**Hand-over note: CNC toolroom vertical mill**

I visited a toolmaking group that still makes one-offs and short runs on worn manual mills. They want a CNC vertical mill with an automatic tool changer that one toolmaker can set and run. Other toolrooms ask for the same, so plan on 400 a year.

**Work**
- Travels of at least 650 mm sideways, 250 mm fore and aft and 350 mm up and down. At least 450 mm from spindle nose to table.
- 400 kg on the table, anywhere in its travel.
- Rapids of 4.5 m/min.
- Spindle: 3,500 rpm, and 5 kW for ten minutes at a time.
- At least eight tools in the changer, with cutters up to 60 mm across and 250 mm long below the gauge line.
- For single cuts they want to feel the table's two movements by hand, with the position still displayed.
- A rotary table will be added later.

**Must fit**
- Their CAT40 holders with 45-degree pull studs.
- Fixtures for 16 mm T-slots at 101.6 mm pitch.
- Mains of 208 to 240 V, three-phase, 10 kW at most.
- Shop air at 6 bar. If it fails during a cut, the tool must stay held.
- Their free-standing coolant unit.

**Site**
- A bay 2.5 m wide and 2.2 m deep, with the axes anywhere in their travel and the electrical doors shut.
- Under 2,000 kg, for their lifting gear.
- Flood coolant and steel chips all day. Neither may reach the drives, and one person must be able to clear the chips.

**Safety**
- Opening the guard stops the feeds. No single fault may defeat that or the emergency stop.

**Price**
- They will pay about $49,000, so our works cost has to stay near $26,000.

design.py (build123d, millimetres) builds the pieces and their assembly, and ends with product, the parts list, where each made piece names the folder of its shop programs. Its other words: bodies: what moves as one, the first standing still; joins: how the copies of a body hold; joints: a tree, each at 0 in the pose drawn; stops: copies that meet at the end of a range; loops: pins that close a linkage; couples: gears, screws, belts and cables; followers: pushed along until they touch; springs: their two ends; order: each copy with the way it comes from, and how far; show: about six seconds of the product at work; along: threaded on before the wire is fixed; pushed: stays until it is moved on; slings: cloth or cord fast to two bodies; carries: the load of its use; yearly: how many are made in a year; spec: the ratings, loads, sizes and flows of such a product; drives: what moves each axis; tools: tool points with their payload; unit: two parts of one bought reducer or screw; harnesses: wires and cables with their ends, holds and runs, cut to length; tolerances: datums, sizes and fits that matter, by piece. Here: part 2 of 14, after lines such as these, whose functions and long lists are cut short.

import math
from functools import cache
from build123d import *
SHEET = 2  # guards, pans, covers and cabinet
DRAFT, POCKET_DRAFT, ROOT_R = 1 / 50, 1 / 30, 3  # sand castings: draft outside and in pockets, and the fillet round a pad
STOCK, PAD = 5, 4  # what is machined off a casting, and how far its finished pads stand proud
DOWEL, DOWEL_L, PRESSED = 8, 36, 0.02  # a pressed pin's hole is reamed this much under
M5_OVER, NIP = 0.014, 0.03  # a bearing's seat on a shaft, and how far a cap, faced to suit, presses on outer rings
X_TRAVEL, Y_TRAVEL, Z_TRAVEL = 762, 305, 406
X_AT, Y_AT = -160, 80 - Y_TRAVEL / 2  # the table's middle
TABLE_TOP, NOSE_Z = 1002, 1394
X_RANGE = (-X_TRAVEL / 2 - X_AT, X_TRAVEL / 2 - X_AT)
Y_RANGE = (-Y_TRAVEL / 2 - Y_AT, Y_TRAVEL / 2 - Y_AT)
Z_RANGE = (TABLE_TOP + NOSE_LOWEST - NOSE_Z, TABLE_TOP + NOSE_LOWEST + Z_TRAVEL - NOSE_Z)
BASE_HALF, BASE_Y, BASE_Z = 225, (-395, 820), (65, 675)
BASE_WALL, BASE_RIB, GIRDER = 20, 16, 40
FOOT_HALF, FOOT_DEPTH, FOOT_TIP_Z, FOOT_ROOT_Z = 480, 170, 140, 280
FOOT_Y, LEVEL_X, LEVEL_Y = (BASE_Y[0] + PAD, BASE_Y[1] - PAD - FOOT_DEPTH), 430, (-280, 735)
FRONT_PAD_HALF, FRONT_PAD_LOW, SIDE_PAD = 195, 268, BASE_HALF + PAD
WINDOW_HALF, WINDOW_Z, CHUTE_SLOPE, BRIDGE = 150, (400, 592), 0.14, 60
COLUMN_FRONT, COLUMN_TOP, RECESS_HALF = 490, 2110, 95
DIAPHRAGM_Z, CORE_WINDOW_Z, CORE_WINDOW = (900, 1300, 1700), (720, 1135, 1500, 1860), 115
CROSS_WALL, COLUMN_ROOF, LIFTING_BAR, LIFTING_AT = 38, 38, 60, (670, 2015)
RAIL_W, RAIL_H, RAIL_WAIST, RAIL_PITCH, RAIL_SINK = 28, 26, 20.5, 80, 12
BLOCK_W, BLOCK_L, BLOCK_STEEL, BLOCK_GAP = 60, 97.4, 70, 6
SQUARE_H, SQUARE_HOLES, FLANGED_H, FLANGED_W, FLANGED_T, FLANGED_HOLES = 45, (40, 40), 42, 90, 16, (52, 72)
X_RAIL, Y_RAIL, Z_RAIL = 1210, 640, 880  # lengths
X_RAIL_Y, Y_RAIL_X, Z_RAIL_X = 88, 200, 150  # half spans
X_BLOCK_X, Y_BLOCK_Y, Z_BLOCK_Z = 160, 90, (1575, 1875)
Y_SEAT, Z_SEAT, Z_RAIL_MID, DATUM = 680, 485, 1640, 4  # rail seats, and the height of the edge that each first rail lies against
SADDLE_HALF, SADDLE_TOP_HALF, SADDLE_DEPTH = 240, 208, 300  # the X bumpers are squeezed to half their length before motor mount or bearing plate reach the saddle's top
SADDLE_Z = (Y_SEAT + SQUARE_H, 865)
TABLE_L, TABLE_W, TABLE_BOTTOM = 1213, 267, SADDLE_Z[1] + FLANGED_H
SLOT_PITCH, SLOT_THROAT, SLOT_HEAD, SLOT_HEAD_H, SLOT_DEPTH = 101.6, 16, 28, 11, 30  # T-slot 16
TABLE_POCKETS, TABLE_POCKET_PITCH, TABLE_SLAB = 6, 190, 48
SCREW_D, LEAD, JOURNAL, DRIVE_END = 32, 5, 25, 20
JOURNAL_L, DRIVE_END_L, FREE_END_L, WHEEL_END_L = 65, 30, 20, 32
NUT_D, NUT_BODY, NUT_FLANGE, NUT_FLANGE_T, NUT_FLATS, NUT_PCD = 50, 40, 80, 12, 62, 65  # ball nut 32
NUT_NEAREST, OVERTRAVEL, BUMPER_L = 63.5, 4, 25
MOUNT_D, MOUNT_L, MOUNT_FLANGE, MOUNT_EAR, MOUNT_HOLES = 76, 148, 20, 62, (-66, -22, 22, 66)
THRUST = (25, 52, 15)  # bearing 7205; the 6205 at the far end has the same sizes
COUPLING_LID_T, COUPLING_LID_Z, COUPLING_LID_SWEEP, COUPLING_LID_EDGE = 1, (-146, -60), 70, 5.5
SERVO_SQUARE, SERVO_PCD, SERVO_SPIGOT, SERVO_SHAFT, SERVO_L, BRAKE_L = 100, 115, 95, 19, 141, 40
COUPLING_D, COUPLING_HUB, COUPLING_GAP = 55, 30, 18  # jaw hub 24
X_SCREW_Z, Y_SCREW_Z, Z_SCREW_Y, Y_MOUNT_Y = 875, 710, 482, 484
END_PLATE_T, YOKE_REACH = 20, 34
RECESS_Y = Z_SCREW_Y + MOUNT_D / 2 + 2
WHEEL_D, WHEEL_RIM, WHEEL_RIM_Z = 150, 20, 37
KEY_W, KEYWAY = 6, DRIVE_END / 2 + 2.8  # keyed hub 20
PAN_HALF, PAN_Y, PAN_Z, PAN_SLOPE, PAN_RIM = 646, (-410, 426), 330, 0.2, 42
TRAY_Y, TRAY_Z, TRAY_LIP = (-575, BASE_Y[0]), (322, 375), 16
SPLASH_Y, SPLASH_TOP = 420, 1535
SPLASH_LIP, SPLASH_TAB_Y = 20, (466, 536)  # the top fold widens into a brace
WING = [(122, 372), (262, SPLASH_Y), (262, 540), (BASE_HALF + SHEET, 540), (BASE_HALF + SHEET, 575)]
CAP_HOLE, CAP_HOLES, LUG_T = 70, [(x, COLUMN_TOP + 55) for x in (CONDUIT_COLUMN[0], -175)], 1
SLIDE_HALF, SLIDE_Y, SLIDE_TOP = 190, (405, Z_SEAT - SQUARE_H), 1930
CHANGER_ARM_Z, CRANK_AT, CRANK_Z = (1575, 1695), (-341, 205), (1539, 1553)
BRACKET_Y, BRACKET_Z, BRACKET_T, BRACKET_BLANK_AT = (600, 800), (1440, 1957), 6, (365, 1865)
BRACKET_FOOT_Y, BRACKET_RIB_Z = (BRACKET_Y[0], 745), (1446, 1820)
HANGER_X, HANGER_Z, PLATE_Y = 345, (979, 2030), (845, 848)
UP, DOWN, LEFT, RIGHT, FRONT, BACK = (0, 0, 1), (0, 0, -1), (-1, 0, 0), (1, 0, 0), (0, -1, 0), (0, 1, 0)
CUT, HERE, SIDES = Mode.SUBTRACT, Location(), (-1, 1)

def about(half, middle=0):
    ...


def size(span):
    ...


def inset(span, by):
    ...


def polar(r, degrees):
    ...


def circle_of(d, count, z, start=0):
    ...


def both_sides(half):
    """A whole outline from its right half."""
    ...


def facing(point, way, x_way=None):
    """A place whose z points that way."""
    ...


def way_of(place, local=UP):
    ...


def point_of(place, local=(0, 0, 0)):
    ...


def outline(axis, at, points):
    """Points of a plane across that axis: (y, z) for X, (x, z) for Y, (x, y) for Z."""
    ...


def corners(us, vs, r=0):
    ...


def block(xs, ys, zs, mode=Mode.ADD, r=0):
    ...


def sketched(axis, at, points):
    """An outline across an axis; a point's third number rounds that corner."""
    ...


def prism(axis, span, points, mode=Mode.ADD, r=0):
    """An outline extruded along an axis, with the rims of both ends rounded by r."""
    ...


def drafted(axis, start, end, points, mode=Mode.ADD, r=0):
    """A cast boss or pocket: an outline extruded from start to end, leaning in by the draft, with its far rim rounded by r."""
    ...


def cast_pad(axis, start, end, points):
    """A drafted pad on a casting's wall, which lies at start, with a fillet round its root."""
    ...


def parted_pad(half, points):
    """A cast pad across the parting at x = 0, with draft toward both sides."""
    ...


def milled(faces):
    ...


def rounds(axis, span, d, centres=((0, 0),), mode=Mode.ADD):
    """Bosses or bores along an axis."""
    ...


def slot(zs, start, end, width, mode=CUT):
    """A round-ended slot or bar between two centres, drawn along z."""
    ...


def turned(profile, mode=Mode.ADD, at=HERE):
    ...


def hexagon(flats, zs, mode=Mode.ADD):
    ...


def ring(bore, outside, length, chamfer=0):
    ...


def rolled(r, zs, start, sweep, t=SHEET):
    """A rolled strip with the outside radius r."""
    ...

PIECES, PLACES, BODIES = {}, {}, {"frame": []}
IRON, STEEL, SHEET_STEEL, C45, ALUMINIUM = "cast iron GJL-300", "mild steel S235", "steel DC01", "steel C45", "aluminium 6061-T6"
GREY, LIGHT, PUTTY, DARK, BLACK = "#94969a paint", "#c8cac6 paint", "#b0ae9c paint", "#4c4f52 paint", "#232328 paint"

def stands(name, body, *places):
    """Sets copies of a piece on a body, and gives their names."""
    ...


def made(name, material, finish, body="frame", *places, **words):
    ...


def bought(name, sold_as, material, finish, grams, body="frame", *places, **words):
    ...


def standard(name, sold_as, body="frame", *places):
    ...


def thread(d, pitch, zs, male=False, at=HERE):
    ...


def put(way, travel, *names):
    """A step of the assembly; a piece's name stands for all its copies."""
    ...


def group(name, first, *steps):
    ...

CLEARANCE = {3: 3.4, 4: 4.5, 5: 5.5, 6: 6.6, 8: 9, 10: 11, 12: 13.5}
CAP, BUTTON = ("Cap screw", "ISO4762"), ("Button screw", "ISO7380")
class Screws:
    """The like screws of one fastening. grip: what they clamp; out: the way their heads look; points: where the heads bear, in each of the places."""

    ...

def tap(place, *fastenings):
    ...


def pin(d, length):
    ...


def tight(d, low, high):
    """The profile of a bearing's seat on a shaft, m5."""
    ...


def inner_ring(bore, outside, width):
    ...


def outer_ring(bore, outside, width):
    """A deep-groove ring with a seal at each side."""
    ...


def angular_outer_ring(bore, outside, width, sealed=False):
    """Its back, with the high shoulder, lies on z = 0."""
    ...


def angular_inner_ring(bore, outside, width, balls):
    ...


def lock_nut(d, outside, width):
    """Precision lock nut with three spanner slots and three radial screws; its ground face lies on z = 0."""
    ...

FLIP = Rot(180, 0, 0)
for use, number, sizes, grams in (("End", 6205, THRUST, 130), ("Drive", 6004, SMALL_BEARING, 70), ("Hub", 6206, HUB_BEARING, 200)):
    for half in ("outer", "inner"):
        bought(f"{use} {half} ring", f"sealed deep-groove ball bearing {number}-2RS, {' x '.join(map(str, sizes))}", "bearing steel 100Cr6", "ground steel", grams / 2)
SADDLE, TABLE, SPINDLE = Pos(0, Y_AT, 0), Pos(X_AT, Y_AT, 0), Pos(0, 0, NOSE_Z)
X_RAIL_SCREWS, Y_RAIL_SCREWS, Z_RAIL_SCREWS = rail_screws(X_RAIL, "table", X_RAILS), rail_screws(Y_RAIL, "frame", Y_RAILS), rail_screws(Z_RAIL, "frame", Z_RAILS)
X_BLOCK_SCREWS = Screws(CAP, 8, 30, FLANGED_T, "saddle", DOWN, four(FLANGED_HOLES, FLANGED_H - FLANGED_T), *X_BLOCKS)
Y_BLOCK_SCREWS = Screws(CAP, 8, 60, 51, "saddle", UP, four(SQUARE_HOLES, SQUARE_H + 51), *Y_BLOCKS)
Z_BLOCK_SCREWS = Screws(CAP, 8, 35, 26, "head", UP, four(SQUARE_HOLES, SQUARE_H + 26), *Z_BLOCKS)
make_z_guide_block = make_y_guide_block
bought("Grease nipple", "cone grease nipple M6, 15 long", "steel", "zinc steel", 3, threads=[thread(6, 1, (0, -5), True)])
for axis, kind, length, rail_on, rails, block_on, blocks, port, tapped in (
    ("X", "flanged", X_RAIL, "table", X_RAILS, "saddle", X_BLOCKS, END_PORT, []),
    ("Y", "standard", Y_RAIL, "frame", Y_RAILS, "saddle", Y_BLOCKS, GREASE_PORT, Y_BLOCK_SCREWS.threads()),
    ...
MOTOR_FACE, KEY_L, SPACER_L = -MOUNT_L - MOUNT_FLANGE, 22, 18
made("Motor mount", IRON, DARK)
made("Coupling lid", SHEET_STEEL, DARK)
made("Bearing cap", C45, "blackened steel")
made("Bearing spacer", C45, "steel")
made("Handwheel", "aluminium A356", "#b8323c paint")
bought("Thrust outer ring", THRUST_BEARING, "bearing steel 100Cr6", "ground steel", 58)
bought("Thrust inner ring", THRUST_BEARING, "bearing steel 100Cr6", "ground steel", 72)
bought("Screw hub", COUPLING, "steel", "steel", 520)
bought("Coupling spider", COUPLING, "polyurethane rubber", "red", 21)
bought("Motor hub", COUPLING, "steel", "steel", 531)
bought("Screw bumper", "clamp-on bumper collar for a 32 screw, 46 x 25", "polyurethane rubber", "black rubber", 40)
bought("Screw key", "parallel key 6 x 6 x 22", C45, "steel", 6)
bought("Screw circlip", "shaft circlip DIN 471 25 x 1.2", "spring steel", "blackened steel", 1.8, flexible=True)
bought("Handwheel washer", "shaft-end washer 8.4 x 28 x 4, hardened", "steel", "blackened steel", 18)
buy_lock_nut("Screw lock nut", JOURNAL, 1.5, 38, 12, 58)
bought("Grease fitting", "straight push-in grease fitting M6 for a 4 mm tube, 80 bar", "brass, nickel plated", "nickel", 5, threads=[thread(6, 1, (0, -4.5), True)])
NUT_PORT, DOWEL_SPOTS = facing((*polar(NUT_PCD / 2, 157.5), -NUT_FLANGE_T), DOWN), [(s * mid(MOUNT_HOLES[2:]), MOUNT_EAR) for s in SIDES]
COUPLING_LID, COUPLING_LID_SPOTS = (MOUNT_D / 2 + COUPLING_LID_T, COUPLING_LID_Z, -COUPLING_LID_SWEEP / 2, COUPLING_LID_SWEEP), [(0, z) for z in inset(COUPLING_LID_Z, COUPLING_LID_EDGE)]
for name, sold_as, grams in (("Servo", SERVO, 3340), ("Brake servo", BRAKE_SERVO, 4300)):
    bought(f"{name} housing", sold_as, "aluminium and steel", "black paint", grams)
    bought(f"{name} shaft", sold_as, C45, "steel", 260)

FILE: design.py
class Feed:
    """A servo, coupling, thrust pair, ball screw and far bearing. Its z runs from the thrust bearings to the nut, its y toward the mount's screws."""

    def __init__(self, axis, at, carrier, slide, travel, nut_out, length, servo="Servo", wheel=True):
        self.axis, self.at, self.carrier, self.length, self.wheel, self.body = axis, at, carrier, length, wheel, f"{axis.lower()} screw"
        self.nut_seat = NUT_NEAREST + nut_out
        self.copy, turning, width = {}, self.body, THRUST[2]
        sold_as = f"ball screw and nut 32 x 5, thread {length:g} long, 18.8 kN"
        threads = [thread(SCREW_D, LEAD, (0, length), True), thread(JOURNAL, 1.5, (-JOURNAL_L, 18 - JOURNAL_L), True)]
        for name, body, *places in (
            ("Motor mount", carrier, HERE),
            ("Coupling lid", carrier, HERE),
            ("Bearing cap", carrier, HERE),
            ("Thrust outer ring", carrier, Pos(0, 0, -width), Pos(0, 0, -width) * FLIP),
            ("Thrust inner ring", turning, Pos(0, 0, -width), Pos(0, 0, -width) * FLIP),
            ("Bearing spacer", turning, Pos(0, 0, -2 * width) * FLIP),
            ("Screw lock nut", turning, Pos(0, 0, -2 * width - SPACER_L) * FLIP),
            *((name, turning, Pos(0, 0, -JOURNAL_L - COUPLING_HUB - COUPLING_GAP / 2)) for name in ("Screw hub", "Coupling spider", "Motor hub")),
            (f"{servo} housing", carrier, Pos(0, 0, MOTOR_FACE)),
            (f"{servo} shaft", turning, Pos(0, 0, MOTOR_FACE)),
            ("Screw bumper", turning, Pos(0, 0, NUT_NEAREST - NUT_FLANGE_T - OVERTRAVEL - BUMPER_L), Pos(0, 0, NUT_NEAREST + travel + NUT_BODY + OVERTRAVEL)),
            ("Screw key", turning, *self.keys()),
            ("Screw circlip", turning, Pos(0, 0, length + width)),
            ("Grease fitting", slide, Pos(0, 0, self.nut_seat) * NUT_PORT),
            *((("Handwheel", turning, Pos(0, 0, length + FREE_END_L)), ("Handwheel washer", turning, Pos(0, 0, length + FREE_END_L + WHEEL_END_L + 1))) if wheel else ()),
        ):
            self.copy[name] = stands(name, body, *(at * place for place in places))
        self.motor = self.copy[f"{servo} housing"] + self.copy[f"{servo} shaft"]
        self.far_bearing = stands("End outer ring", carrier, at * Pos(0, 0, length)) + stands("End inner ring", turning, at * Pos(0, 0, length))
        self.mount_screws = Screws(CAP, 10, 40, MOUNT_FLANGE, carrier, DOWN, [(x, MOUNT_EAR, MOTOR_FACE) for x in MOUNT_HOLES], at)
        self.dowels = standard("Mount dowel", f"ISO2338 {DOWEL}x{DOWEL_L}", carrier, *(at * Pos(*spot, MOTOR_FACE) for spot in DOWEL_SPOTS))
        self.motor_screws = Screws(CAP, 8, 25, 10, carrier, DOWN, circle_of(SERVO_PCD, 4, MOTOR_FACE - 10, 45), at)
        self.cap_screws = Screws(CAP, 5, 20, 8, carrier, UP, circle_of(64, 4, 10, 45), at)
        self.lid_screws = Screws(BUTTON, 4, 6, COUPLING_LID_T, carrier, RIGHT, outline("X", MOUNT_D / 2 + COUPLING_LID_T, COUPLING_LID_SPOTS), at)
        self.nut_screws = Screws(CAP, 8, 25, NUT_FLANGE_T, slide, DOWN, [(*polar(NUT_PCD / 2, a), -NUT_FLANGE_T) for a in (0, 45, 135, 180, 225, 315)], at * Pos(0, 0, self.nut_seat))
        if wheel:
            self.wheel_screw = Screws(BUTTON, 8, 20, 5, turning, UP, [(0, 0, length + FREE_END_L + WHEEL_END_L + 5)], at)
            threads += self.wheel_screw.threads()
        bought(f"{axis} ball screw", sold_as, "bearing steel", "bright steel", round(5.8 * length + 400), turning, at, threads=threads)
        bought(f"{axis} ball nut", sold_as, "bearing steel", "grey steel", 619, slide, at * Pos(0, 0, self.nut_seat), threads=[thread(SCREW_D, LEAD, (-NUT_FLANGE_T, NUT_BODY)), thread(6, 1, (0, -7), at=NUT_PORT)])

    def keys(self):
        heights = [-JOURNAL_L - DRIVE_END_L / 2] + [self.length + FREE_END_L + WHEEL_END_L / 2] * self.wheel
        return [facing((DRIVE_END / 2 - 3.5, 0, z), RIGHT, UP) for z in heights]

    def seat(self, place):
        """Drills the casting at that place for the mount's screws and dowels."""
        reamed = Solid.make_cylinder((DOWEL - PRESSED) / 2, DOWEL_L - MOUNT_FLANGE + 3)
        add(self.mount_screws.tapped_holes(place) + [place.inverse() * self.at * Pos(*spot, -MOUNT_L) * reamed for spot in DOWEL_SPOTS], mode=CUT)

    def joint(self):
        return {"name": self.body, "type": "hinge", "on": self.carrier, "moves": self.body, "at": point_of(self.at), "axis": way_of(self.at)}

    def steps(self, support, support_screws, *carrier):
        """carrier: the steps of what takes the mount, if that comes after the screw."""
        c, out, back, side = self.copy, way_of(self.at), way_of(self.at, DOWN), way_of(self.at, RIGHT)
        whole = self.length + 260
        yield group(
            self.body, [f"{self.axis} ball screw", f"{self.axis} ball nut"],
            put(back, 20, *c["Grease fitting"]), put(back, 160, c["Screw bumper"][0]), put(out, whole, c["Screw bumper"][1]), put(back, 120, *c["Bearing cap"]),
            *(put(back, 110, *rings) for rings in zip(c["Thrust outer ring"], c["Thrust inner ring"])),
            put(back, 80, *c["Bearing spacer"]), put(back, 60, *c["Screw lock nut"]), put(side, 20, c["Screw key"][0]),
            put(back, 120, *c["Motor mount"]), *self.cap_screws, put(back, 120, *c["Screw hub"], *c["Coupling spider"], *c["Motor hub"]))
        yield from (put(back, whole + 300, f"@{self.body}"), put(back, 0.4 * self.nut_seat, *self.nut_screws.copies), *carrier)
        yield from (*self.mount_screws, put(back, 40, *self.dowels), put(back, 400, *self.motor), *self.motor_screws, put(side, 20, *c["Coupling lid"]), *self.lid_screws)
        yield from (put(out, 70, *self.far_bearing), put(out, 50, *c["Screw circlip"]), put(out, 70, support), *support_screws)
        if self.wheel:
            yield from (put(side, 20, c["Screw key"][1]), put(out, 50, *c["Handwheel"]), put(out, 30, *c["Handwheel washer"]), *self.wheel_screw)


X_FEED = Feed("X", TABLE * facing((MOUNT_L - TABLE_L / 2, 0, X_SCREW_Z), RIGHT, BACK), "table", "saddle", X_TRAVEL, X_RANGE[1], TABLE_L - MOUNT_L + 2)
Y_FEED = Feed("Y", facing((0, Y_MOUNT_Y - MOUNT_L, Y_SCREW_Z), FRONT, LEFT), "frame", "saddle", Y_TRAVEL, Y_RANGE[1], Y_MOUNT_Y - MOUNT_L - BASE_Y[0] + 2)
Z_FEED = Feed("Z", facing((0, Z_SCREW_Y, COLUMN_TOP - MOUNT_L), DOWN, LEFT), "frame", "head", Z_TRAVEL, Z_RANGE[1], 545, "Brake servo", wheel=False)


@cache
def make_screw_key():
    with BuildPart() as key:
        slot((0, 6), (3 - KEY_L / 2, 0), (KEY_L / 2 - 3, 0), 6, Mode.ADD)
    return key.part


def ball_screw(feed):
    end, groove = feed.length + FREE_END_L, feed.length + THRUST[2]
    with BuildPart() as screw:
        turned([(0, -JOURNAL_L - DRIVE_END_L), (DRIVE_END, -JOURNAL_L - DRIVE_END_L), (DRIVE_END, -JOURNAL_L), (JOURNAL, -JOURNAL_L), *tight(JOURNAL, -2 * THRUST[2], 0)[:-1],
                (SCREW_D, 0), (SCREW_D, feed.length), (JOURNAL, feed.length), (JOURNAL, groove), (23.9, groove), (23.9, groove + 1.3), (JOURNAL, groove + 1.3), (JOURNAL, end), (0, end)])
        if feed.wheel:
            rounds("Z", (end, end + WHEEL_END_L), DRIVE_END)
            feed.wheel_screw.tap()
        add([place * make_screw_key() for place in feed.keys()], mode=CUT)
    return screw.part


def make_x_ball_screw():
    return ball_screw(X_FEED)


def make_y_ball_screw():
    return ball_screw(Y_FEED)


def make_z_ball_screw():
    return ball_screw(Z_FEED)


def make_x_ball_nut():
    with BuildPart() as nut:
        rounds("Z", (-NUT_FLANGE_T, 0), NUT_FLANGE)
        block(about(NUT_FLANGE), about(NUT_FLATS / 2), (-NUT_FLANGE_T, 0), Mode.INTERSECT)
        rounds("Z", (0, NUT_BODY), NUT_D)
        rounds("Z", (-NUT_FLANGE_T, NUT_BODY), SCREW_D, mode=CUT)
        turned([(0, 0), (6, 0), (6, -7), (0, -7)], CUT, NUT_PORT)
        X_FEED.nut_screws.drill()
    return nut.part


make_y_ball_nut = make_z_ball_nut = make_x_ball_nut


MOUNT_OUTLINE = both_sides([(0, -SERVO_SQUARE / 2 - 1), (SERVO_SQUARE / 2 + 2, -SERVO_SQUARE / 2, 8), (SERVO_SQUARE / 2 + 2, 15, 20), (85, 44, 10), (85, 83, 10), (0, 85)])
MOUNT_NOSE, MOUNT_ROOM, MOUNT_NECK, MOUNT_WINDOW = 2, (60, -45), 46, corners(about(15), (-134, -72), 12)


def make_motor_mount():
    """Bearing cup, coupling housing and motor flange in one casting, parted at x = 0. The coupling's room is cored."""
    floor, (room, roof) = -2 * THRUST[2], MOUNT_ROOM
    with BuildPart() as mount:
        prism("Z", (MOTOR_FACE, -MOUNT_L), MOUNT_OUTLINE)
        turned([(0, -MOUNT_L), (MOUNT_D + 3, -MOUNT_L), (MOUNT_D, 1.5 - MOUNT_L), (MOUNT_D, MOUNT_NOSE, 0.5), (0, MOUNT_NOSE)])
        turned([(0, MOTOR_FACE), (SERVO_SPIGOT + 1, MOTOR_FACE), (SERVO_SPIGOT, MOTOR_FACE + 0.5), (SERVO_SPIGOT, MOTOR_FACE + 4), (room, MOTOR_FACE + 4), (room, roof, 4), (MOUNT_NECK, roof),
                (MOUNT_NECK, floor), (THRUST[1], floor), (THRUST[1], MOUNT_NOSE - 1), (THRUST[1] + 1, MOUNT_NOSE), (0, MOUNT_NOSE)], CUT)
        prism("X", (0, MOUNT_D), MOUNT_WINDOW, CUT)  # reaches the coupling's clamp screws
        rounds("X", (0, MOUNT_D), X_FEED.lid_screws.d, COUPLING_LID_SPOTS, CUT)
        rounds("Z", (MOTOR_FACE, -MOUNT_L), DOWEL, DOWEL_SPOTS, CUT)
        X_FEED.mount_screws.drill()
        X_FEED.motor_screws.tap()
        X_FEED.cap_screws.tap()
    return mount.part


def make_coupling_lid():
    """Shuts the mount's window against chips, coolant and fingers."""
    with BuildPart() as lid:
        add(rolled(*COUPLING_LID, t=COUPLING_LID_T))
        rounds("X", (0, MOUNT_D), CLEARANCE[X_FEED.lid_screws.d], COUPLING_LID_SPOTS, CUT)
    return lid.part


def make_mount_dowel():
    return pin(DOWEL, DOWEL_L)


def make_bearing_cap():
    with BuildPart() as cap:
        turned([(45, -NIP), (THRUST[1] - 0.1, -NIP, 0.5), (THRUST[1] - 0.1, MOUNT_NOSE), (MOUNT_D, MOUNT_NOSE, 0.5), (MOUNT_D, 10, 1), (SCREW_D + 1, 10, 0.5), (SCREW_D + 1, MOUNT_NOSE), (45, MOUNT_NOSE)])
        X_FEED.cap_screws.drill()
    return cap.part


def make_bearing_spacer():
    return ring(JOURNAL + 0.05, 33, SPACER_L, 0.4)


def make_thrust_outer_ring():
    return angular_outer_ring(*THRUST, sealed=True)


def make_thrust_inner_ring():
    return angular_inner_ring(*THRUST, 12)


def make_end_outer_ring():
    return outer_ring(*THRUST)


def make_end_inner_ring():
    return inner_ring(*THRUST)


def make_screw_lock_nut():
    return lock_nut(JOURNAL, 38, 12)


def make_screw_bumper():
    return ring(SCREW_D, 46, BUMPER_L)


def make_screw_circlip():
    with BuildPart() as clip:
        rounds("Z", (0, 1.2), 28.7, [(-0.6, 0)])
        prism("Z", (0, 1.2), corners((8, 15.8), about(6.1), 1))  # lugs
        rounds("Z", (0, 1.2), 23.9, mode=CUT)
        block((0, 20), about(2.1), (0, 1.2), CUT)
        rounds("Z", (0, 1.2), 2, [(13.7, s * 4.1) for s in SIDES], CUT)
    return clip.part


def jaws(count, start, zs, play):
    """Sectors of the coupling, each a sixteenth of a turn less the play."""
    with BuildPart() as part:
        for k in range(count):
            prism("Z", zs, [polar(r, start + 360 * k / count + s * (11.25 - play)) for r, s in ((10, -1), (COUPLING_D, -1), (COUPLING_D, 1), (10, 1))])
        rounds("Z", zs, COUPLING_D, mode=Mode.INTERSECT)
    return part.part


def coupling_hub(side, bore):
    face, back = side * COUPLING_GAP / 2, side * (COUPLING_GAP / 2 + COUPLING_HUB)
    with BuildPart() as hub:
        add(jaws(4, 22.5 * side, (face, 2 * side - face), 0.3))
        rounds("Z", (face, -face), 38, mode=CUT)
        rounds("Z", (face, back), COUPLING_D)
        rounds("Z", (face, back), bore, mode=CUT)
        block((0, bore / 2 + 2.8), about(3), (face, back), CUT)
    return hub.part


def make_screw_hub():
    return coupling_hub(1, DRIVE_END)


def make_motor_hub():
    return coupling_hub(-1, SERVO_SHAFT)


def make_coupling_spider():
    zs = about(COUPLING_GAP / 2 - 2)
    with BuildPart() as spider:
        add(jaws(8, 0, zs, 0))
        rounds("Z", zs, 37.4)
        rounds("Z", zs, 27, mode=CUT)
    return spider.part


def servo_housing(length):
    half = SERVO_SQUARE / 2
    with BuildPart() as housing:
        prism("Z", (-10, 0), corners(about(half), about(half), 6))
        prism("Z", (30 - length, -10), both_sides([(20, -half), (half, -20), (half, 20), (20, half)]))
        rounds("Z", (-length, 30 - length), 90)  # encoder
        rounds("Z", (0, 3), SERVO_SPIGOT)
        rounds("X", (40, half + 15), 22, [(0, 15 - length), (0, 50 - length)])  # encoder and power sockets
        rounds("Z", (-60, 3), SERVO_SHAFT + 0.2, mode=CUT)
        rounds("Z", (-10, 0), CLEARANCE[8], circle_of(SERVO_PCD, 4, 0, 45), CUT)
    return housing.part


def make_servo_housing():
    return servo_housing(SERVO_L)


def make_brake_servo_housing():
    return servo_housing(SERVO_L + BRAKE_L)


def make_servo_shaft():
    with BuildPart() as shaft:
        rounds("Z", (-60, 55), SERVO_SHAFT)
        block((0, SERVO_SHAFT / 2 + 2.5), about(3), (22, 52))  # key
    return shaft.part


make_brake_servo_shaft = make_servo_shaft


def handwheel_casting():
    """A solid dished wheel, parted through its rim."""
    hub, rim = WHEEL_END_L + 1, WHEEL_D - WHEEL_RIM
    with BuildPart() as wheel:
        section = [(0, -3), (19, -3), (20, 16, 4), (48, 17, 12), (rim / 2 + 2, WHEEL_RIM_Z - 4), (rim / 2 - 2, WHEEL_RIM_Z + 1), (46, 24, 6), (22, 24, 3), (20, hub + 3), (0, hub + 3)]
        revolve(sketched("Y", 0, section), Axis.Z)
        with Locations((0, 0, WHEEL_RIM_Z)):
            Torus(rim / 2, WHEEL_RIM / 2)
    return wheel.part


def make_handwheel():
    hub = WHEEL_END_L + 1
    with BuildPart() as wheel:
        add(handwheel_casting())
        turned([(0, -STOCK), (50, -STOCK), (50, 0), (DRIVE_END, 0, 0.5), (DRIVE_END, hub, 0.5), (50, hub), (50, hub + STOCK), (0, hub + STOCK)], CUT)
        block((0, KEYWAY), about(KEY_W / 2), (0, hub), CUT)
    return wheel.part


def make_handwheel_washer():
    return ring(8.4, 28, 4)


# The far bearing of each screw floats in a plate or block
X_PLATE_X, Y_PLATE_Y = (TABLE_L / 2, TABLE_L / 2 + END_PLATE_T), (BASE_Y[0] - END_PLATE_T, BASE_Y[0])
Z_END = Pos(point_of(Z_FEED.at, (0, 0, Z_FEED.length + THRUST[2] / 2)))
X_PLATE_SCREWS = Screws(CAP, 10, 30, 9, "table", RIGHT, [(X_PLATE_X[0] + 9, y, X_SCREW_Z + MOUNT_EAR) for y in MOUNT_HOLES], TABLE)
Y_PLATE_SCREWS = Screws(CAP, 10, 30, 9, "frame", FRONT, [(s * 98, BASE_Y[0] - 9, z) for s in SIDES for z in (622, 656)])
Z_END_SCREWS = Screws(CAP, 8, 45, 30, "frame", FRONT, [(s * 46, RECESS_Y - Z_SCREW_Y - 30, 0) for s in SIDES], Z_END)


def make_x_bearing_plate():
    with BuildPart() as plate:
        prism("X", X_PLATE_X, both_sides([(38, X_SCREW_Z - 40, 20), (85, X_SCREW_Z + 44, 10), (85, X_SCREW_Z + 85, 10)]))
        rounds("X", X_PLATE_X, THRUST[1], [(0, X_SCREW_Z)], CUT)
        X_PLATE_SCREWS.drill(sunk=END_PLATE_T)
    return plate.part


def make_y_bearing_plate():
    with BuildPart() as plate:
        prism("Y", Y_PLATE_Y, both_sides([(118, WINDOW_Z[1] + 15, 5), (118, BASE_Z[1] + 3, 10), (80, 724, 12), (80, 756, 6)]))
        rounds("Y", Y_PLATE_Y, THRUST[1], [(0, Y_SCREW_Z)], CUT)
        Y_PLATE_SCREWS.drill(sunk=END_PLATE_T)
        SCREW_BELLOWS_SCREWS[0].tap(HERE)
    return plate.part


def make_z_bearing_block():
    seat = RECESS_Y - Z_SCREW_Y
    with BuildPart() as support:
        prism("Z", about(12.5), both_sides([(32, -35, 16), (32, seat - 30, 6.5), (58, seat - 30), (58, seat)]))
        rounds("Z", about(12.5), THRUST[1] - 6, mode=CUT)
        rounds("Z", (-THRUST[2] / 2 - 0.3, 12.5), THRUST[1], mode=CUT)
        Z_END_SCREWS.drill()
    return support.part


made("X bearing plate", STEEL, GREY, "table", TABLE)
made("Y bearing plate", STEEL, "#85857f paint", "frame", HERE)
made("Z bearing block", STEEL, "blackened steel", "frame", Z_END)


# ---------------------------------------------------------------- base and column, saddle, table
def chute_z(y):
    """The floor inside the base, which sheds chips and coolant through the front window."""
    return WINDOW_Z[0] + CHUTE_SLOPE * (y - BASE_Y[0])


X_NUT_X, Y_NUT_Y, Z_NUT_Z = (point_of(place * feed.at, (0, 0, feed.nut_seat))[k] for k, (place, feed) in enumerate(((HERE, X_FEED), (SADDLE.inverse(), Y_FEED), (HERE, Z_FEED))))
Y_PAD, Z_PAD, RAIL_PAD = about(Y_RAIL / 2 + 5), about(Z_RAIL / 2 + 5, Z_RAIL_MID), 20
Y_MOUNT_PAD, Z_END_PAD = (about(88), (Y_SCREW_Z - 88, BASE_Z[1])), (about(62), about(18, Z_END.position.Z))
SIDE_PADS = {-1: ((586, 794), inset(CHANGER_ARM_Z, -42)), 1: (BRACKET_FOOT_Y, (BRACKET_Z[0], BRACKET_Z[1] - 36))}  # changer arm, pendant bracket
CHUTE_Y = (BASE_Y[0] + PAD + BASE_WALL + 2, Y_MOUNT_Y - CROSS_WALL)
BASE_FACES = [
    (UP, about(RAIL_PAD + 2, -Y_RAIL_X), inset(Y_PAD, -2), Y_SEAT + DATUM), (UP, (-BASE_HALF - 10, RAIL_W / 2 - Y_RAIL_X), inset(Y_PAD, -2), Y_SEAT), (UP, about(RAIL_PAD + 2, Y_RAIL_X), inset(Y_PAD, -2), Y_SEAT),
    (FRONT, about(RAIL_PAD + 2, -Z_RAIL_X), Z_SEAT - DATUM, inset(Z_PAD, -2)), (FRONT, (-Z_RAIL_X - 30, RAIL_W / 2 - Z_RAIL_X), Z_SEAT, inset(Z_PAD, -2)), (FRONT, about(RAIL_PAD + 2, Z_RAIL_X), Z_SEAT, inset(Z_PAD, -2)),
    (FRONT, about(BASE_HALF), BASE_Y[0], (FRONT_PAD_LOW - 10, BASE_Z[1] + 10)), (FRONT, inset(Z_END_PAD[0], -3), RECESS_Y, inset(Z_END_PAD[1], -3)),
    (BACK, inset(Y_MOUNT_PAD[0], -2), Y_MOUNT_Y, inset(Y_MOUNT_PAD[1], -2)), (UP, about(BASE_HALF + 5), (Z_SEAT, BASE_Y[1]), COLUMN_TOP),
    *((BACK, about(BASE_HALF), BASE_Y[1], about(40, z)) for z in HANGER_Z),
    *(((s, 0, 0), s * SIDE_PAD, inset(ys, -2), inset(zs, -2)) for s, (ys, zs) in SIDE_PADS.items()),
    *((UP, about(48, s * (LEVEL_X + 8)), inset((y, y + FOOT_DEPTH), -2), FOOT_TIP_Z) for s in SIDES for y in FOOT_Y),
]


def plan(half, ys, r=0):
    """A plan whose front and back have draft from x = 0."""
    return both_sides([(0, ys[0]), (half, ys[0] + DRAFT * half, r), (half, ys[1] - DRAFT * half, r), (0, ys[1])])


def column_room(wall, r):
    side, front, recess, rear = BASE_HALF - wall, COLUMN_FRONT + PAD + wall, RECESS_Y + 2 * PAD + wall, BASE_Y[1] - PAD - wall - 2
    return both_sides([(RECESS_HALF - 12 + wall, recess, r), (RECESS_HALF + PAD + wall, front, r), (side, front, 1.5 * r), (side, rear, 1.5 * r)])


def outrigger_room(side, wall):
    section = [(BASE_HALF, 30), (LEVEL_X - 15 - wall, 30), (LEVEL_X - 15 - wall, FOOT_TIP_Z - 2 - wall), (LEVEL_X - 62, FOOT_TIP_Z + 6 - wall), (BASE_HALF, FOOT_ROOT_Z - 22 - wall)]
    return [(side * x, z, 12) for x, z in section]


def outriggers(y):
    with BuildPart() as pair:
        prism("Y", (y, y + FOOT_DEPTH), both_sides([(FOOT_HALF, BASE_Z[0]), (FOOT_HALF, FOOT_TIP_Z + STOCK, 16), (LEVEL_X - 55, FOOT_TIP_Z + STOCK + 3, 20), (BASE_HALF, FOOT_ROOT_Z - 16, 20), (BASE_HALF, FOOT_ROOT_Z)]))
        prism("Z", BASE_Z, plan(FOOT_HALF, (y, y + FOOT_DEPTH)), Mode.INTERSECT)
    return pair.part


@cache
def base_casting():
    """Parted at x = 0. Cores form the underside, the base's top and the column's front, which so need no draft."""
    (front, back), (bottom, top), (near, far) = inset(BASE_Y, PAD), BASE_Z, CHUTE_Y
    room, rear, recess, ridge = BASE_HALF - BASE_WALL, back - BASE_WALL - 2, RECESS_Y + PAD, COLUMN_TOP + STOCK + DRAFT * BASE_HALF
    bridge, ceiling = BASE_Y[0] + BRIDGE, top - GIRDER
    with BuildPart() as casting:
        prism("Z", BASE_Z, plan(BASE_HALF, (front, back), 12))
        prism("Z", (top, ridge + 1), both_sides([(RECESS_HALF - 8, recess, 8), (RECESS_HALF, COLUMN_FRONT, 6), (BASE_HALF, COLUMN_FRONT, 5), (BASE_HALF, back - DRAFT * BASE_HALF, 12), (0, back)]))
        prism("Y", BASE_Y, both_sides([(0, ridge), (FOOT_HALF, ridge - DRAFT * FOOT_HALF), (FOOT_HALF, ridge + STOCK)]), CUT)
        for y in FOOT_Y:  # outriggers, hollow from below
            add(outriggers(y))
            for s in SIDES:
                prism("Y", inset((y, y + FOOT_DEPTH), BASE_WALL + 5), outrigger_room(s, BASE_WALL), CUT, r=8)
        # the chute, open to the top between the two rail girders and to the front under the bridge
        prism("X", about(room), [(y, z, 12) for y, z in ((near, chute_z(near)), (far, chute_z(far)), (far, ceiling), (bridge, ceiling), (bridge, WINDOW_Z[1]), (near, WINDOW_Z[1]))], CUT, r=8)
        prism("Z", (ceiling - 15, top), corners(about(WINDOW_HALF), (bridge, far), 15), CUT)
        add([parted_pad(FRONT_PAD_HALF, corners((BASE_Y[0] - STOCK - PAD, near - 4), (FRONT_PAD_LOW, top - ROOT_R - 1), 6)),
             *(parted_pad(room, corners((rear + 4, BASE_Y[1] + STOCK + PAD), about(32, z), 6)) for z in HANGER_Z)])
        fillet(casting.edges(Select.NEW), ROOT_R)
        for s in SIDES:
            cast_pad("X", s * BASE_HALF, s * (SIDE_PAD + STOCK), corners(*SIDE_PADS[s], 16))
            cast_pad("Z", top, Y_SEAT + DATUM + STOCK, corners(about(RAIL_PAD, s * Y_RAIL_X), Y_PAD, 4))
            cast_pad("Y", COLUMN_FRONT, Z_SEAT - DATUM - STOCK, corners(about(RAIL_PAD, s * Z_RAIL_X), Z_PAD, 4))
        prism("X", about(WINDOW_HALF), [(front - 20, chute_z(front - 20)), (near + 15, chute_z(near + 15)), (near + 15, WINDOW_Z[1]), (front - 20, WINDOW_Z[1])], CUT)
        cell = (far + BASE_RIB - near) / 3
        for k in range(3):  # cells under the chute, open to the floor
            y0, y1 = near + k * cell, near + (k + 1) * cell - BASE_RIB
            prism("X", about(room), [(y, z, 15) for y, z in ((y0, bottom - 30), (y1, bottom - 30), (y1, chute_z(y1) - BASE_WALL), (y0, chute_z(y0) - BASE_WALL))], CUT, r=10)
        # the column's rooms between diaphragms, with a core window each
        prism("Z", (bottom - 30, ceiling), corners(about(room), (Y_MOUNT_Y - PAD, rear), 15), CUT, r=8)
        for low, high in zip((ceiling - 40, *DIAPHRAGM_Z), (*DIAPHRAGM_Z, COLUMN_TOP - COLUMN_ROOF)):
            prism("Z", (low + BASE_RIB, high), column_room(BASE_WALL, 10), CUT, r=8)
        prism("Z", (top, DIAPHRAGM_Z[-1] + BASE_RIB), corners(about(140), (600, 750), 40), CUT)
        for z in CORE_WINDOW_Z:
            prism("Y", (rear, back), corners(about(CORE_WINDOW), about(CORE_WINDOW, z), 30), CUT)
        prism("Y", (Y_MOUNT_Y - PAD, recess + 40), corners(about(RECESS_HALF + 8), (Y_SCREW_Z - 100, Y_SCREW_Z + 75), 10), CUT)  # arch for the Y motor
        block(Y_MOUNT_PAD[0], (Y_MOUNT_Y - PAD, Y_MOUNT_Y + STOCK), Y_MOUNT_PAD[1])
        cast_pad("Y", recess, RECESS_Y - STOCK, corners(*Z_END_PAD, 6))
        rounds("Y", (far, Y_MOUNT_Y + STOCK), MOUNT_D + 10, [(0, Y_SCREW_Z)], CUT)
    return casting.part


def make_base_and_column():
    with BuildPart() as base:
        add(base_casting())
        milled(BASE_FACES)
        rounds("Z", (BASE_Z[0], FOOT_TIP_Z), 24, LEVELLERS, CUT)
        rounds("X", about(BASE_HALF), LIFTING_BAR, [LIFTING_AT], CUT)
        rounds("Y", (BASE_Y[0], CHUTE_Y[0]), 12, BRACE_SPOTS, CUT)  # M12 for the shipping brace
        rounds("Y", (RECESS_Y, RECESS_Y + 40), SENSOR_PORT, [Z_HOME_AT], CUT)
        rounds("Z", (BASE_Z[1] - GIRDER, BASE_Z[1]), 12, [Y_HOME_AT], CUT)
        rounds("Y", (CHUTE_Y[1] - 10, Y_MOUNT_Y), 22, [Y_LEAD_AT], CUT)
        Y_FEED.seat(HERE)
        Z_FEED.seat(HERE)
        tap(HERE, Y_RAIL_SCREWS, Z_RAIL_SCREWS, Y_PLATE_SCREWS, Z_END_SCREWS, SENSOR_PLATE_SCREWS, CHUTE_LIP_SCREWS, TRAY_SCREWS, *PAN_SCREWS, *WING_SCREWS,
            APRON_SCREWS, COLUMN_CAP_SCREWS, COLUMN_EARTH, CHANGER_ARM_SCREWS, BRACKET_SCREWS, HANGER_SCREWS, *CRADLE_SCREWS["Base and column"])
    return base.part


def make_levelling_foot():
    with BuildPart() as foot:
        turned([(0, 0), (76, 0), (76, 14), (40, 24), (24, 24), (24, FOOT_TIP_Z + 25), (0, FOOT_TIP_Z + 25)])
        hexagon(17, (FOOT_TIP_Z + 25, FOOT_TIP_Z + 40))
    return foot.part


def make_levelling_nut():
    with BuildPart() as nut:
        hexagon(36, (0, 12))
        turned([(24, 0), (36, 0), (42, 2.3), (42, 9.7), (36, 12), (24, 12)], Mode.INTERSECT)
    return nut.part


CHANNEL, SKIRT_LOW, SADDLE_SKIRT, EYE_SPOTS = MOUNT_D / 2 + 5, Y_SEAT + 6, 10, [(s * 85, s * X_RAIL_Y) for s in SIDES]
SADDLE_X, SADDLE_Y, X_DATUM, Y_DATUM = about(SADDLE_HALF + STOCK), about(SADDLE_DEPTH / 2 + 2 * STOCK), -X_RAIL_Y - FLANGED_W / 2, -Y_RAIL_X - BLOCK_W / 2

SADDLE_FACES = [  # the front X blocks and the left Y blocks lie against datum edges
    (DOWN, (Y_DATUM, 31 - Y_RAIL_X), SADDLE_Y, SADDLE_Z[0]), (DOWN, (Y_RAIL_X - 31, SADDLE_X[1]), SADDLE_Y, SADDLE_Z[0]),
    (UP, SADDLE_X, (X_DATUM, -CHANNEL + 0.5), SADDLE_Z[1]), (UP, about(X_BLOCK_X - 45), (SADDLE_Y[0], -X_RAIL_Y), SADDLE_Z[1]), (UP, SADDLE_X, (CHANNEL - 0.5, SADDLE_Y[1]), SADDLE_Z[1]),
    *(((0, s, 0), SADDLE_X, s * SADDLE_DEPTH / 2, (Y_SEAT, X_SCREW_Z)) for s in SIDES),
    (LEFT, X_NUT_X, about(CHANNEL - 1.5), about(YOKE_REACH + 2, X_SCREW_Z)), (BACK, about(CHANNEL - 1), Y_NUT_Y, about(YOKE_REACH + 2, Y_SCREW_Z)),
]
SADDLE_BAYS = [corners(about(25, s * (Y_RAIL_X + 36)), about(30, y), 9) for s in SIDES for y in about(Y_BLOCK_Y)]  # over the outer screws of the Y blocks


@cache
def saddle_casting():
    """Parted at its underside; one core forms its rooms."""
    (low, high), half = inset(SADDLE_Z, -STOCK), SADDLE_DEPTH / 2
    rim, room, ceiling = half + STOCK, Y_RAIL_X - 42, SADDLE_Z[1] - 30
    with BuildPart() as casting:
        drafted("Z", low, high, corners(about(SADDLE_TOP_HALF + 3), about(rim), 8))
        drafted("Z", low, low + 85, corners(about(SADDLE_HALF + 1), about(rim), 10), r=6)
        drafted("Z", low, SKIRT_LOW, corners(about(Y_RAIL_X - 32), (-rim, SADDLE_SKIRT - half), 4))
        drafted("Z", low, ceiling, corners(about(room), (SADDLE_SKIRT - half, -CHANNEL - 14), 14), CUT, r=4)  # four rooms, open below
        drafted("Z", low, ceiling - 22, corners(about(SADDLE_TOP_HALF - 12), about(CHANNEL), 14), CUT, r=8)
        prism("X", about(CHANNEL + 40), corners((CHANNEL + 20, half - 22), (Y_SCREW_Z + CHANNEL + 15, ceiling - 4), 12), CUT)
        for s in SIDES:
            drafted("Z", low, ceiling, corners((s * (CHANNEL + 14), s * room), (CHANNEL + 14, half - 16), 14), CUT, r=8)
        for ys in ((-rim - 30, Y_NUT_Y - NUT_BODY), (Y_NUT_Y + STOCK, rim + 30)):  # tunnel for the Y screw, and its yoke
            drafted("Z", Y_SEAT, Y_SCREW_Z + CHANNEL, corners(about(CHANNEL + 2), ys, 10), CUT, r=6)
        drafted("Z", low, Y_SCREW_Z - YOKE_REACH, corners(about(CHANNEL + 3), (Y_NUT_Y - NUT_BODY, Y_NUT_Y + STOCK), 5))
        for xs in ((SADDLE_X[0], X_NUT_X - STOCK), (X_NUT_X + NUT_BODY, SADDLE_X[1])):  # channel for the X screw and its bearing cup, and its yoke
            drafted("Z", high, X_SCREW_Z - CHANNEL - 1, corners(xs, about(CHANNEL), 8), CUT, r=5)
        drafted("Z", high, X_SCREW_Z + YOKE_REACH, corners((X_NUT_X - STOCK, X_NUT_X + NUT_BODY), about(CHANNEL - 1), 4))
    return casting.part


def make_saddle():
    bottom, top = SADDLE_Z
    with BuildPart() as saddle:
        add(saddle_casting())
        milled(SADDLE_FACES)
        for bay in SADDLE_BAYS:
            prism("Z", (bottom + Y_BLOCK_SCREWS.grip, top + STOCK), bay, CUT)
        rounds("X", (X_NUT_X, X_NUT_X + NUT_BODY + STOCK), NUT_D + 0.5, [(0, X_SCREW_Z)], CUT)
        rounds("Y", (Y_NUT_Y - NUT_BODY - STOCK, Y_NUT_Y), NUT_D + 0.5, [(0, Y_SCREW_Z)], CUT)
        rounds("Z", (top - 32, top), 12, [X_HOME_AT, *EYE_SPOTS], CUT)  # home sensor, and M12 for eye bolts
        rounds("Y", about(SADDLE_SKIRT, -SADDLE_DEPTH / 2), 6, [Y_GREASE_AT], CUT)
        Y_BLOCK_SCREWS.drill(SADDLE, sunk=size(SADDLE_Z))
        tap(SADDLE, X_BLOCK_SCREWS, X_FEED.nut_screws, Y_FEED.nut_screws, RAIL_GUARD_SCREWS, SCREW_BELLOWS_SCREWS[1], WAY_BELLOWS_SCREWS, X_GREASE.screws, *CRADLE_SCREWS["Saddle"])
    return saddle.part


TABLE_X, TABLE_Y, TABLE_Z = about(TABLE_L / 2 + 2 * STOCK), about(TABLE_W / 2 + 2 * STOCK), (TABLE_BOTTOM - DATUM - STOCK, TABLE_TOP + STOCK)
TABLE_FACES = [  # the front rail lies against a datum edge
    (DOWN, TABLE_X, TABLE_Y, TABLE_BOTTOM - DATUM), (DOWN, TABLE_X, (TABLE_Y[0], RAIL_W / 2 - X_RAIL_Y), TABLE_BOTTOM), (DOWN, TABLE_X, (0, TABLE_Y[1]), TABLE_BOTTOM),
    *(((0, s, 0), TABLE_X, s * TABLE_W / 2, inset(TABLE_Z, -1)) for s in SIDES), *(((s, 0, 0), s * TABLE_L / 2, TABLE_Y, inset(TABLE_Z, -1)) for s in SIDES),
    (UP, TABLE_X, TABLE_Y, TABLE_TOP),
]
T_SLOT = [(SLOT_HEAD / 2, -SLOT_DEPTH), (SLOT_HEAD / 2, SLOT_HEAD_H - SLOT_DEPTH), (SLOT_THROAT / 2, SLOT_HEAD_H - SLOT_DEPTH), (SLOT_THROAT / 2, -0.8), (SLOT_THROAT / 2 + 1.8, 1)]
T_SLOTS = [[(y + k * SLOT_PITCH, TABLE_TOP + z) for y, z in both_sides(T_SLOT)] for k in (-1, 0, 1)]


@cache
def table_casting():
    """Parted at its face, and poured face down."""
    low, high = TABLE_Z
    with BuildPart() as casting:
        drafted("Z", high, low, corners(inset(TABLE_X, 3), inset(TABLE_Y, 3), 6))
        prism("X", TABLE_X, both_sides([(56, low), (54, X_SCREW_Z + CHANNEL + 1, 6)]), CUT)  # clears the yoke and the bearing cup
        for k in range(TABLE_POCKETS):  # pockets between cross ribs
            middle = (k - (TABLE_POCKETS - 1) / 2) * TABLE_POCKET_PITCH
            drafted("Z", low, TABLE_TOP - TABLE_SLAB, corners(about((TABLE_POCKET_PITCH - BASE_RIB) / 2, middle), about(62), 16), CUT, r=10)
    return casting.part


def make_table():
    with BuildPart() as table:
        add(table_casting())
        milled(TABLE_FACES)
        for tee in T_SLOTS:
            prism("X", TABLE_X, tee, CUT)
        X_FEED.seat(TABLE)
        tap(TABLE, X_RAIL_SCREWS, X_PLATE_SCREWS, *TROUGH_SCREWS, X_HOME_DOG)
    return table.part


LEVELLERS, BRACE_SPOTS = [(s * LEVEL_X, y) for s in SIDES for y in LEVEL_Y], [(s * 166, 467) for s in SIDES]
made("Base and column", IRON, "#8f8e82 paint", "frame", HERE,
     threads=[*(thread(24, 3, (BASE_Z[0], FOOT_TIP_Z), at=Pos(*spot)) for spot in LEVELLERS), *(thread(12, 1.75, (BASE_Y[0], CHUTE_Y[0]), at=facing((x, 0, z), BACK)) for x, z in BRACE_SPOTS)])
made("Saddle", IRON, "#3c3e40 paint", "saddle", SADDLE, threads=[thread(12, 1.75, (0, -30), at=Pos(*spot, SADDLE_Z[1])) for spot in EYE_SPOTS])
made("Table", IRON, "ground steel", "table", TABLE)
bought("Levelling foot", "levelling screw M24 x 150 with swivel pad 76, 30 kN", "steel", "blackened steel", 1200, "frame", *(Pos(x, y, 0) for x, y in LEVELLERS), threads=[thread(24, 3, (30, FOOT_TIP_Z + 25), True)])
standard("Levelling nut", "ISO4035 M24", "frame", *(Pos(x, y, FOOT_TIP_Z) for x, y in LEVELLERS))

# ---------------------------------------------------------------- proximity switches
bought("Sensor barrel", "inductive sensor M12, flush, 2 mm, PNP 24 V, plug M12", "brass, nickel plated", "nickel", 28, threads=[thread(12, 1, (-42, 0), True)])
bought("Sensor nut", "thin nut M12 x 1, 17 across flats", "brass, nickel plated", "nickel", 4.6, threads=[thread(12, 1, (0, 4))])


class Probe:
    """A sensor M12 screwed into a tapped hole and locked by one nut. It looks along z from z = 0; nut: where the nut's lower face lies."""

    def __init__(self, body, at, nut, depth, nut_side=DOWN):
        self.at, self.barrel, self.nut = at, stands("Sensor barrel", body, at), stands("Sensor nut", body, at * Pos(0, 0, nut))
        self.nut_side, self.nut_travel = nut_side, 40 if nut_side == UP else max(40, 66 + nut)
        self.tapped = (nut, nut - depth) if self.nut_side == UP else (nut + 4, nut + 4 + depth)

    def thread(self, place=HERE):
        return thread(12, 1, self.tapped, at=place.inverse() * self.at)

    def __iter__(self):
        yield from (put(way_of(self.at, self.nut_side), 65, *self.barrel), put(way_of(self.at, self.nut_side), self.nut_travel, *self.nut))


def make_sensor_barrel():
    with BuildPart() as barrel:
        turned([(0, 0), (12, 0), (12, -42), (10.4, -42), (10.4, -60), (0, -60)])
    return barrel.part


def make_sensor_nut():
    with BuildPart() as nut:
        hexagon(17, (0, 4))
        rounds("Z", (0, 4), 12, mode=CUT)
    return nut.part


def make_sensor_plate():
    """Carries the Z home sensor over a port in the column, through which sensor, nut and plug come out forward."""
    wide, high, thick = SENSOR_PLATE
    with BuildPart() as plate:
        prism("Z", (0, thick), corners(about(wide / 2), about(high / 2), 4))
        rounds("Z", (0, thick), 12, mode=CUT)
        SENSOR_PLATE_SCREWS.drill()
    return plate.part


def make_x_home_dog():
    with BuildPart() as dog:
        block(about(30), about(6.5), (-DOG_H, 0))
        X_HOME_DOG.drill(sunk=DOG_H)
    return dog.part


SENSOR_GAP, DOG_H, X_HOME_AT, Z_HOME_AT = 1.5, 16, (60, -126), (-30, Z_NUT_Z + Z_RANGE[1] - 4)
Y_HOME_AT, Y_LEAD_AT = (WINDOW_HALF + 12, Y_AT + Y_RANGE[1] - (SADDLE_DEPTH - SADDLE_SKIRT) / 2), (102, 620)
DOG = TABLE * Pos(X_HOME_AT[0] - X_TRAVEL / 2, X_HOME_AT[1], TABLE_BOTTOM)
X_HOME = Probe("saddle", SADDLE * Pos(*X_HOME_AT, TABLE_BOTTOM - DOG_H - SENSOR_GAP), DOG_H + SENSOR_GAP - FLANGED_H, 30, UP)
Y_HOME = Probe("frame", Pos(*Y_HOME_AT, SKIRT_LOW - SENSOR_GAP), BASE_Z[1] + SENSOR_GAP - SKIRT_LOW, GIRDER, UP)  # sees the saddle's skirt at the rear end of Y; bellows or saddle always cover it
Z_HOME_Y, SENSOR_PLATE, SENSOR_PORT = Z_SCREW_Y + YOKE_REACH + SENSOR_GAP, (32, 64, 5), 26
SENSOR_SEAT = facing((Z_HOME_AT[0], RECESS_Y + PAD, Z_HOME_AT[1]), FRONT, RIGHT)
Z_HOME = Probe("frame", facing((Z_HOME_AT[0], Z_HOME_Y, Z_HOME_AT[1]), FRONT), Z_HOME_Y - RECESS_Y - PAD - 4, SENSOR_PLATE[2])  # sees the head's yoke
SENSOR_PLATE_SCREWS = Screws(BUTTON, 5, 12, SENSOR_PLATE[2], "frame", UP, [(0, s * 24, SENSOR_PLATE[2]) for s in SIDES], SENSOR_SEAT)
made("Sensor plate", STEEL, "zinc steel", "frame", SENSOR_SEAT, threads=[Z_HOME.thread(SENSOR_SEAT)])
X_HOME_DOG = Screws(CAP, 5, 20, 10, "table", DOWN, [(s * 20, 0, -10) for s in SIDES], DOG)
made("X home dog", STEEL, "zinc steel", "table", DOG)
PIECES["Saddle"]["threads"].append(X_HOME.thread(SADDLE))
PIECES["Base and column"]["threads"].append(Y_HOME.thread())

# ---------------------------------------------------------------- grease lines from nipples in reach to the three ball nuts
GREASE_BLOCK, Y_GREASE_AT = (20, 30, 12), (100, 700)
made("Grease block", ALUMINIUM, "aluminium")


class GreasePoint:
    """A nipple and a tube fitting at the two ends of a tapped hole, which runs along x. With `block`, the hole is in a block of its own that stands on z = 0."""

    def __init__(self, body, at, length=GREASE_BLOCK[0], block=True):
        high = GREASE_BLOCK[2] / 2 * block
        self.at, self.outlet = at, at * facing((-length / 2, 0, high), LEFT)
        self.nipple, self.fitting = stands("Grease nipple", body, at * facing((length / 2, 0, high), RIGHT)), stands("Grease fitting", body, self.outlet)
        self.block = stands("Grease block", body, at) if block else []
        self.screws = Screws(CAP, 4, 20, GREASE_BLOCK[2], body, UP, [(0, s * 9.5, GREASE_BLOCK[2]) for s in SIDES], at) if block else []

    def __iter__(self):
        if self.block:
            yield from (put(way_of(self.at), 20, *self.block), *self.screws)
        yield from (put(way_of(self.at, RIGHT), 15, *self.nipple), put(way_of(self.at, LEFT), 15, *self.fitting))


X_GREASE = GreasePoint("saddle", SADDLE * facing((-60, -SADDLE_DEPTH / 2, 800), FRONT, DOWN))
Y_GREASE = GreasePoint("saddle", SADDLE * facing((Y_GREASE_AT[0], (SADDLE_SKIRT - SADDLE_DEPTH) / 2, Y_GREASE_AT[1]), UP, FRONT), SADDLE_SKIRT, block=False)
Z_GREASE = GreasePoint("head", facing((SLIDE_HALF - 18, SLIDE_Y[1], 1795), BACK, RIGHT))


def make_grease_block():
    long, wide, high = GREASE_BLOCK
    with BuildPart() as part:
        block(about(long / 2), about(wide / 2), (0, high))
        rounds("X", about(long / 2), 6, [(0, high / 2)], CUT)
        X_GREASE.screws.drill()
    return part.part


def make_grease_fitting():
    with BuildPart() as fitting:
        hexagon(8, (0, 5))
        turned([(0, -4.5), (6, -4.5), (6, 0), (7.8, 0), (7.8, 11), (0, 11)])
        turned([(0, -4.5), (2.5, -4.5), (2.5, 2), (4, 2), (4, 11), (0, 11)], CUT)
    return fitting.part


# ---------------------------------------------------------------- chip pans, column covers, way covers
def pan_z(y):
    return PAN_Z + PAN_SLOPE * (y - PAN_Y[0])


def on_pan(x, y):
    return x, y, pan_z(y) + SHEET * math.hypot(1, PAN_SLOPE)


def either_side(kind, d, length, grip, body, x, spots, *places, inward=False):
    """Like screws at -x and +x, through points (y, z); the right-hand set comes last."""
    return [Screws(kind, d, length, grip, body, (-s if inward else s, 0, 0), [(s * x, y, z) for y, z in spots], *places) for s in SIDES]


SADDLE_FRONT, SADDLE_BACK, BELLOWS_FLANGE = Y_AT - SADDLE_DEPTH / 2, Y_AT + SADDLE_DEPTH / 2, 3
RAIL_GUARDS = [Pos(s * Y_RAIL_X, SADDLE_FRONT, 0) for s in SIDES]
CHUTE_LIP_SCREWS = Screws(BUTTON, 6, 12, SHEET, "frame", FRONT, [(s * 110, BASE_Y[0] - SHEET, 350) for s in SIDES])
TRAY_SCREWS = Screws(BUTTON, 6, 12, SHEET, "frame", FRONT, [(x, BASE_Y[0] - SHEET, TRAY_Z[0] - 30) for x in (-170, -60, 60, 170)])
TRAY_RIM_SCREWS = either_side(BUTTON, 5, 8, SHEET, "frame", PAN_HALF + SHEET, [(BASE_Y[0] + 12, 355)])
PAN_SCREWS = either_side(BUTTON, 6, 12, SHEET, "frame", BASE_HALF + SHEET, [(y, pan_z(y) + 28) for y in (-330, -100, 130, 360)])
WING_SCREWS = either_side(BUTTON, 6, 12, SHEET, "frame", BASE_HALF + SHEET, [(560, z) for z in (740, 1070, 1400, 1730, 2060)])
SPLASH_SCREWS = either_side(BUTTON, 5, 8, SHEET, "frame", WING[1][0] + SHEET, [(SPLASH_Y + 24, z) for z in (740, 990, 1240, 1490)] + [(y, SPLASH_TOP - 16) for y in inset(SPLASH_TAB_Y, 12)])
SPLASH_FOOT_SCREWS = Screws(BUTTON, 5, 8, SHEET, "frame", BACK, [(s * x, SPLASH_Y + 2 * SHEET, pan_z(SPLASH_Y) + 30) for s in SIDES for x in (300, 600)])
COLUMN_CAP_SCREWS = Screws(BUTTON, 6, 12, SHEET, "frame", UP, [(x, WING[-1][1] + 22, COLUMN_TOP + SHEET) for x in (-180, 0, 180)])
COLUMN_EARTH = Screws(BUTTON, 6, 12, LUG_T, "frame", UP, [(-20, 760, COLUMN_TOP + LUG_T)])
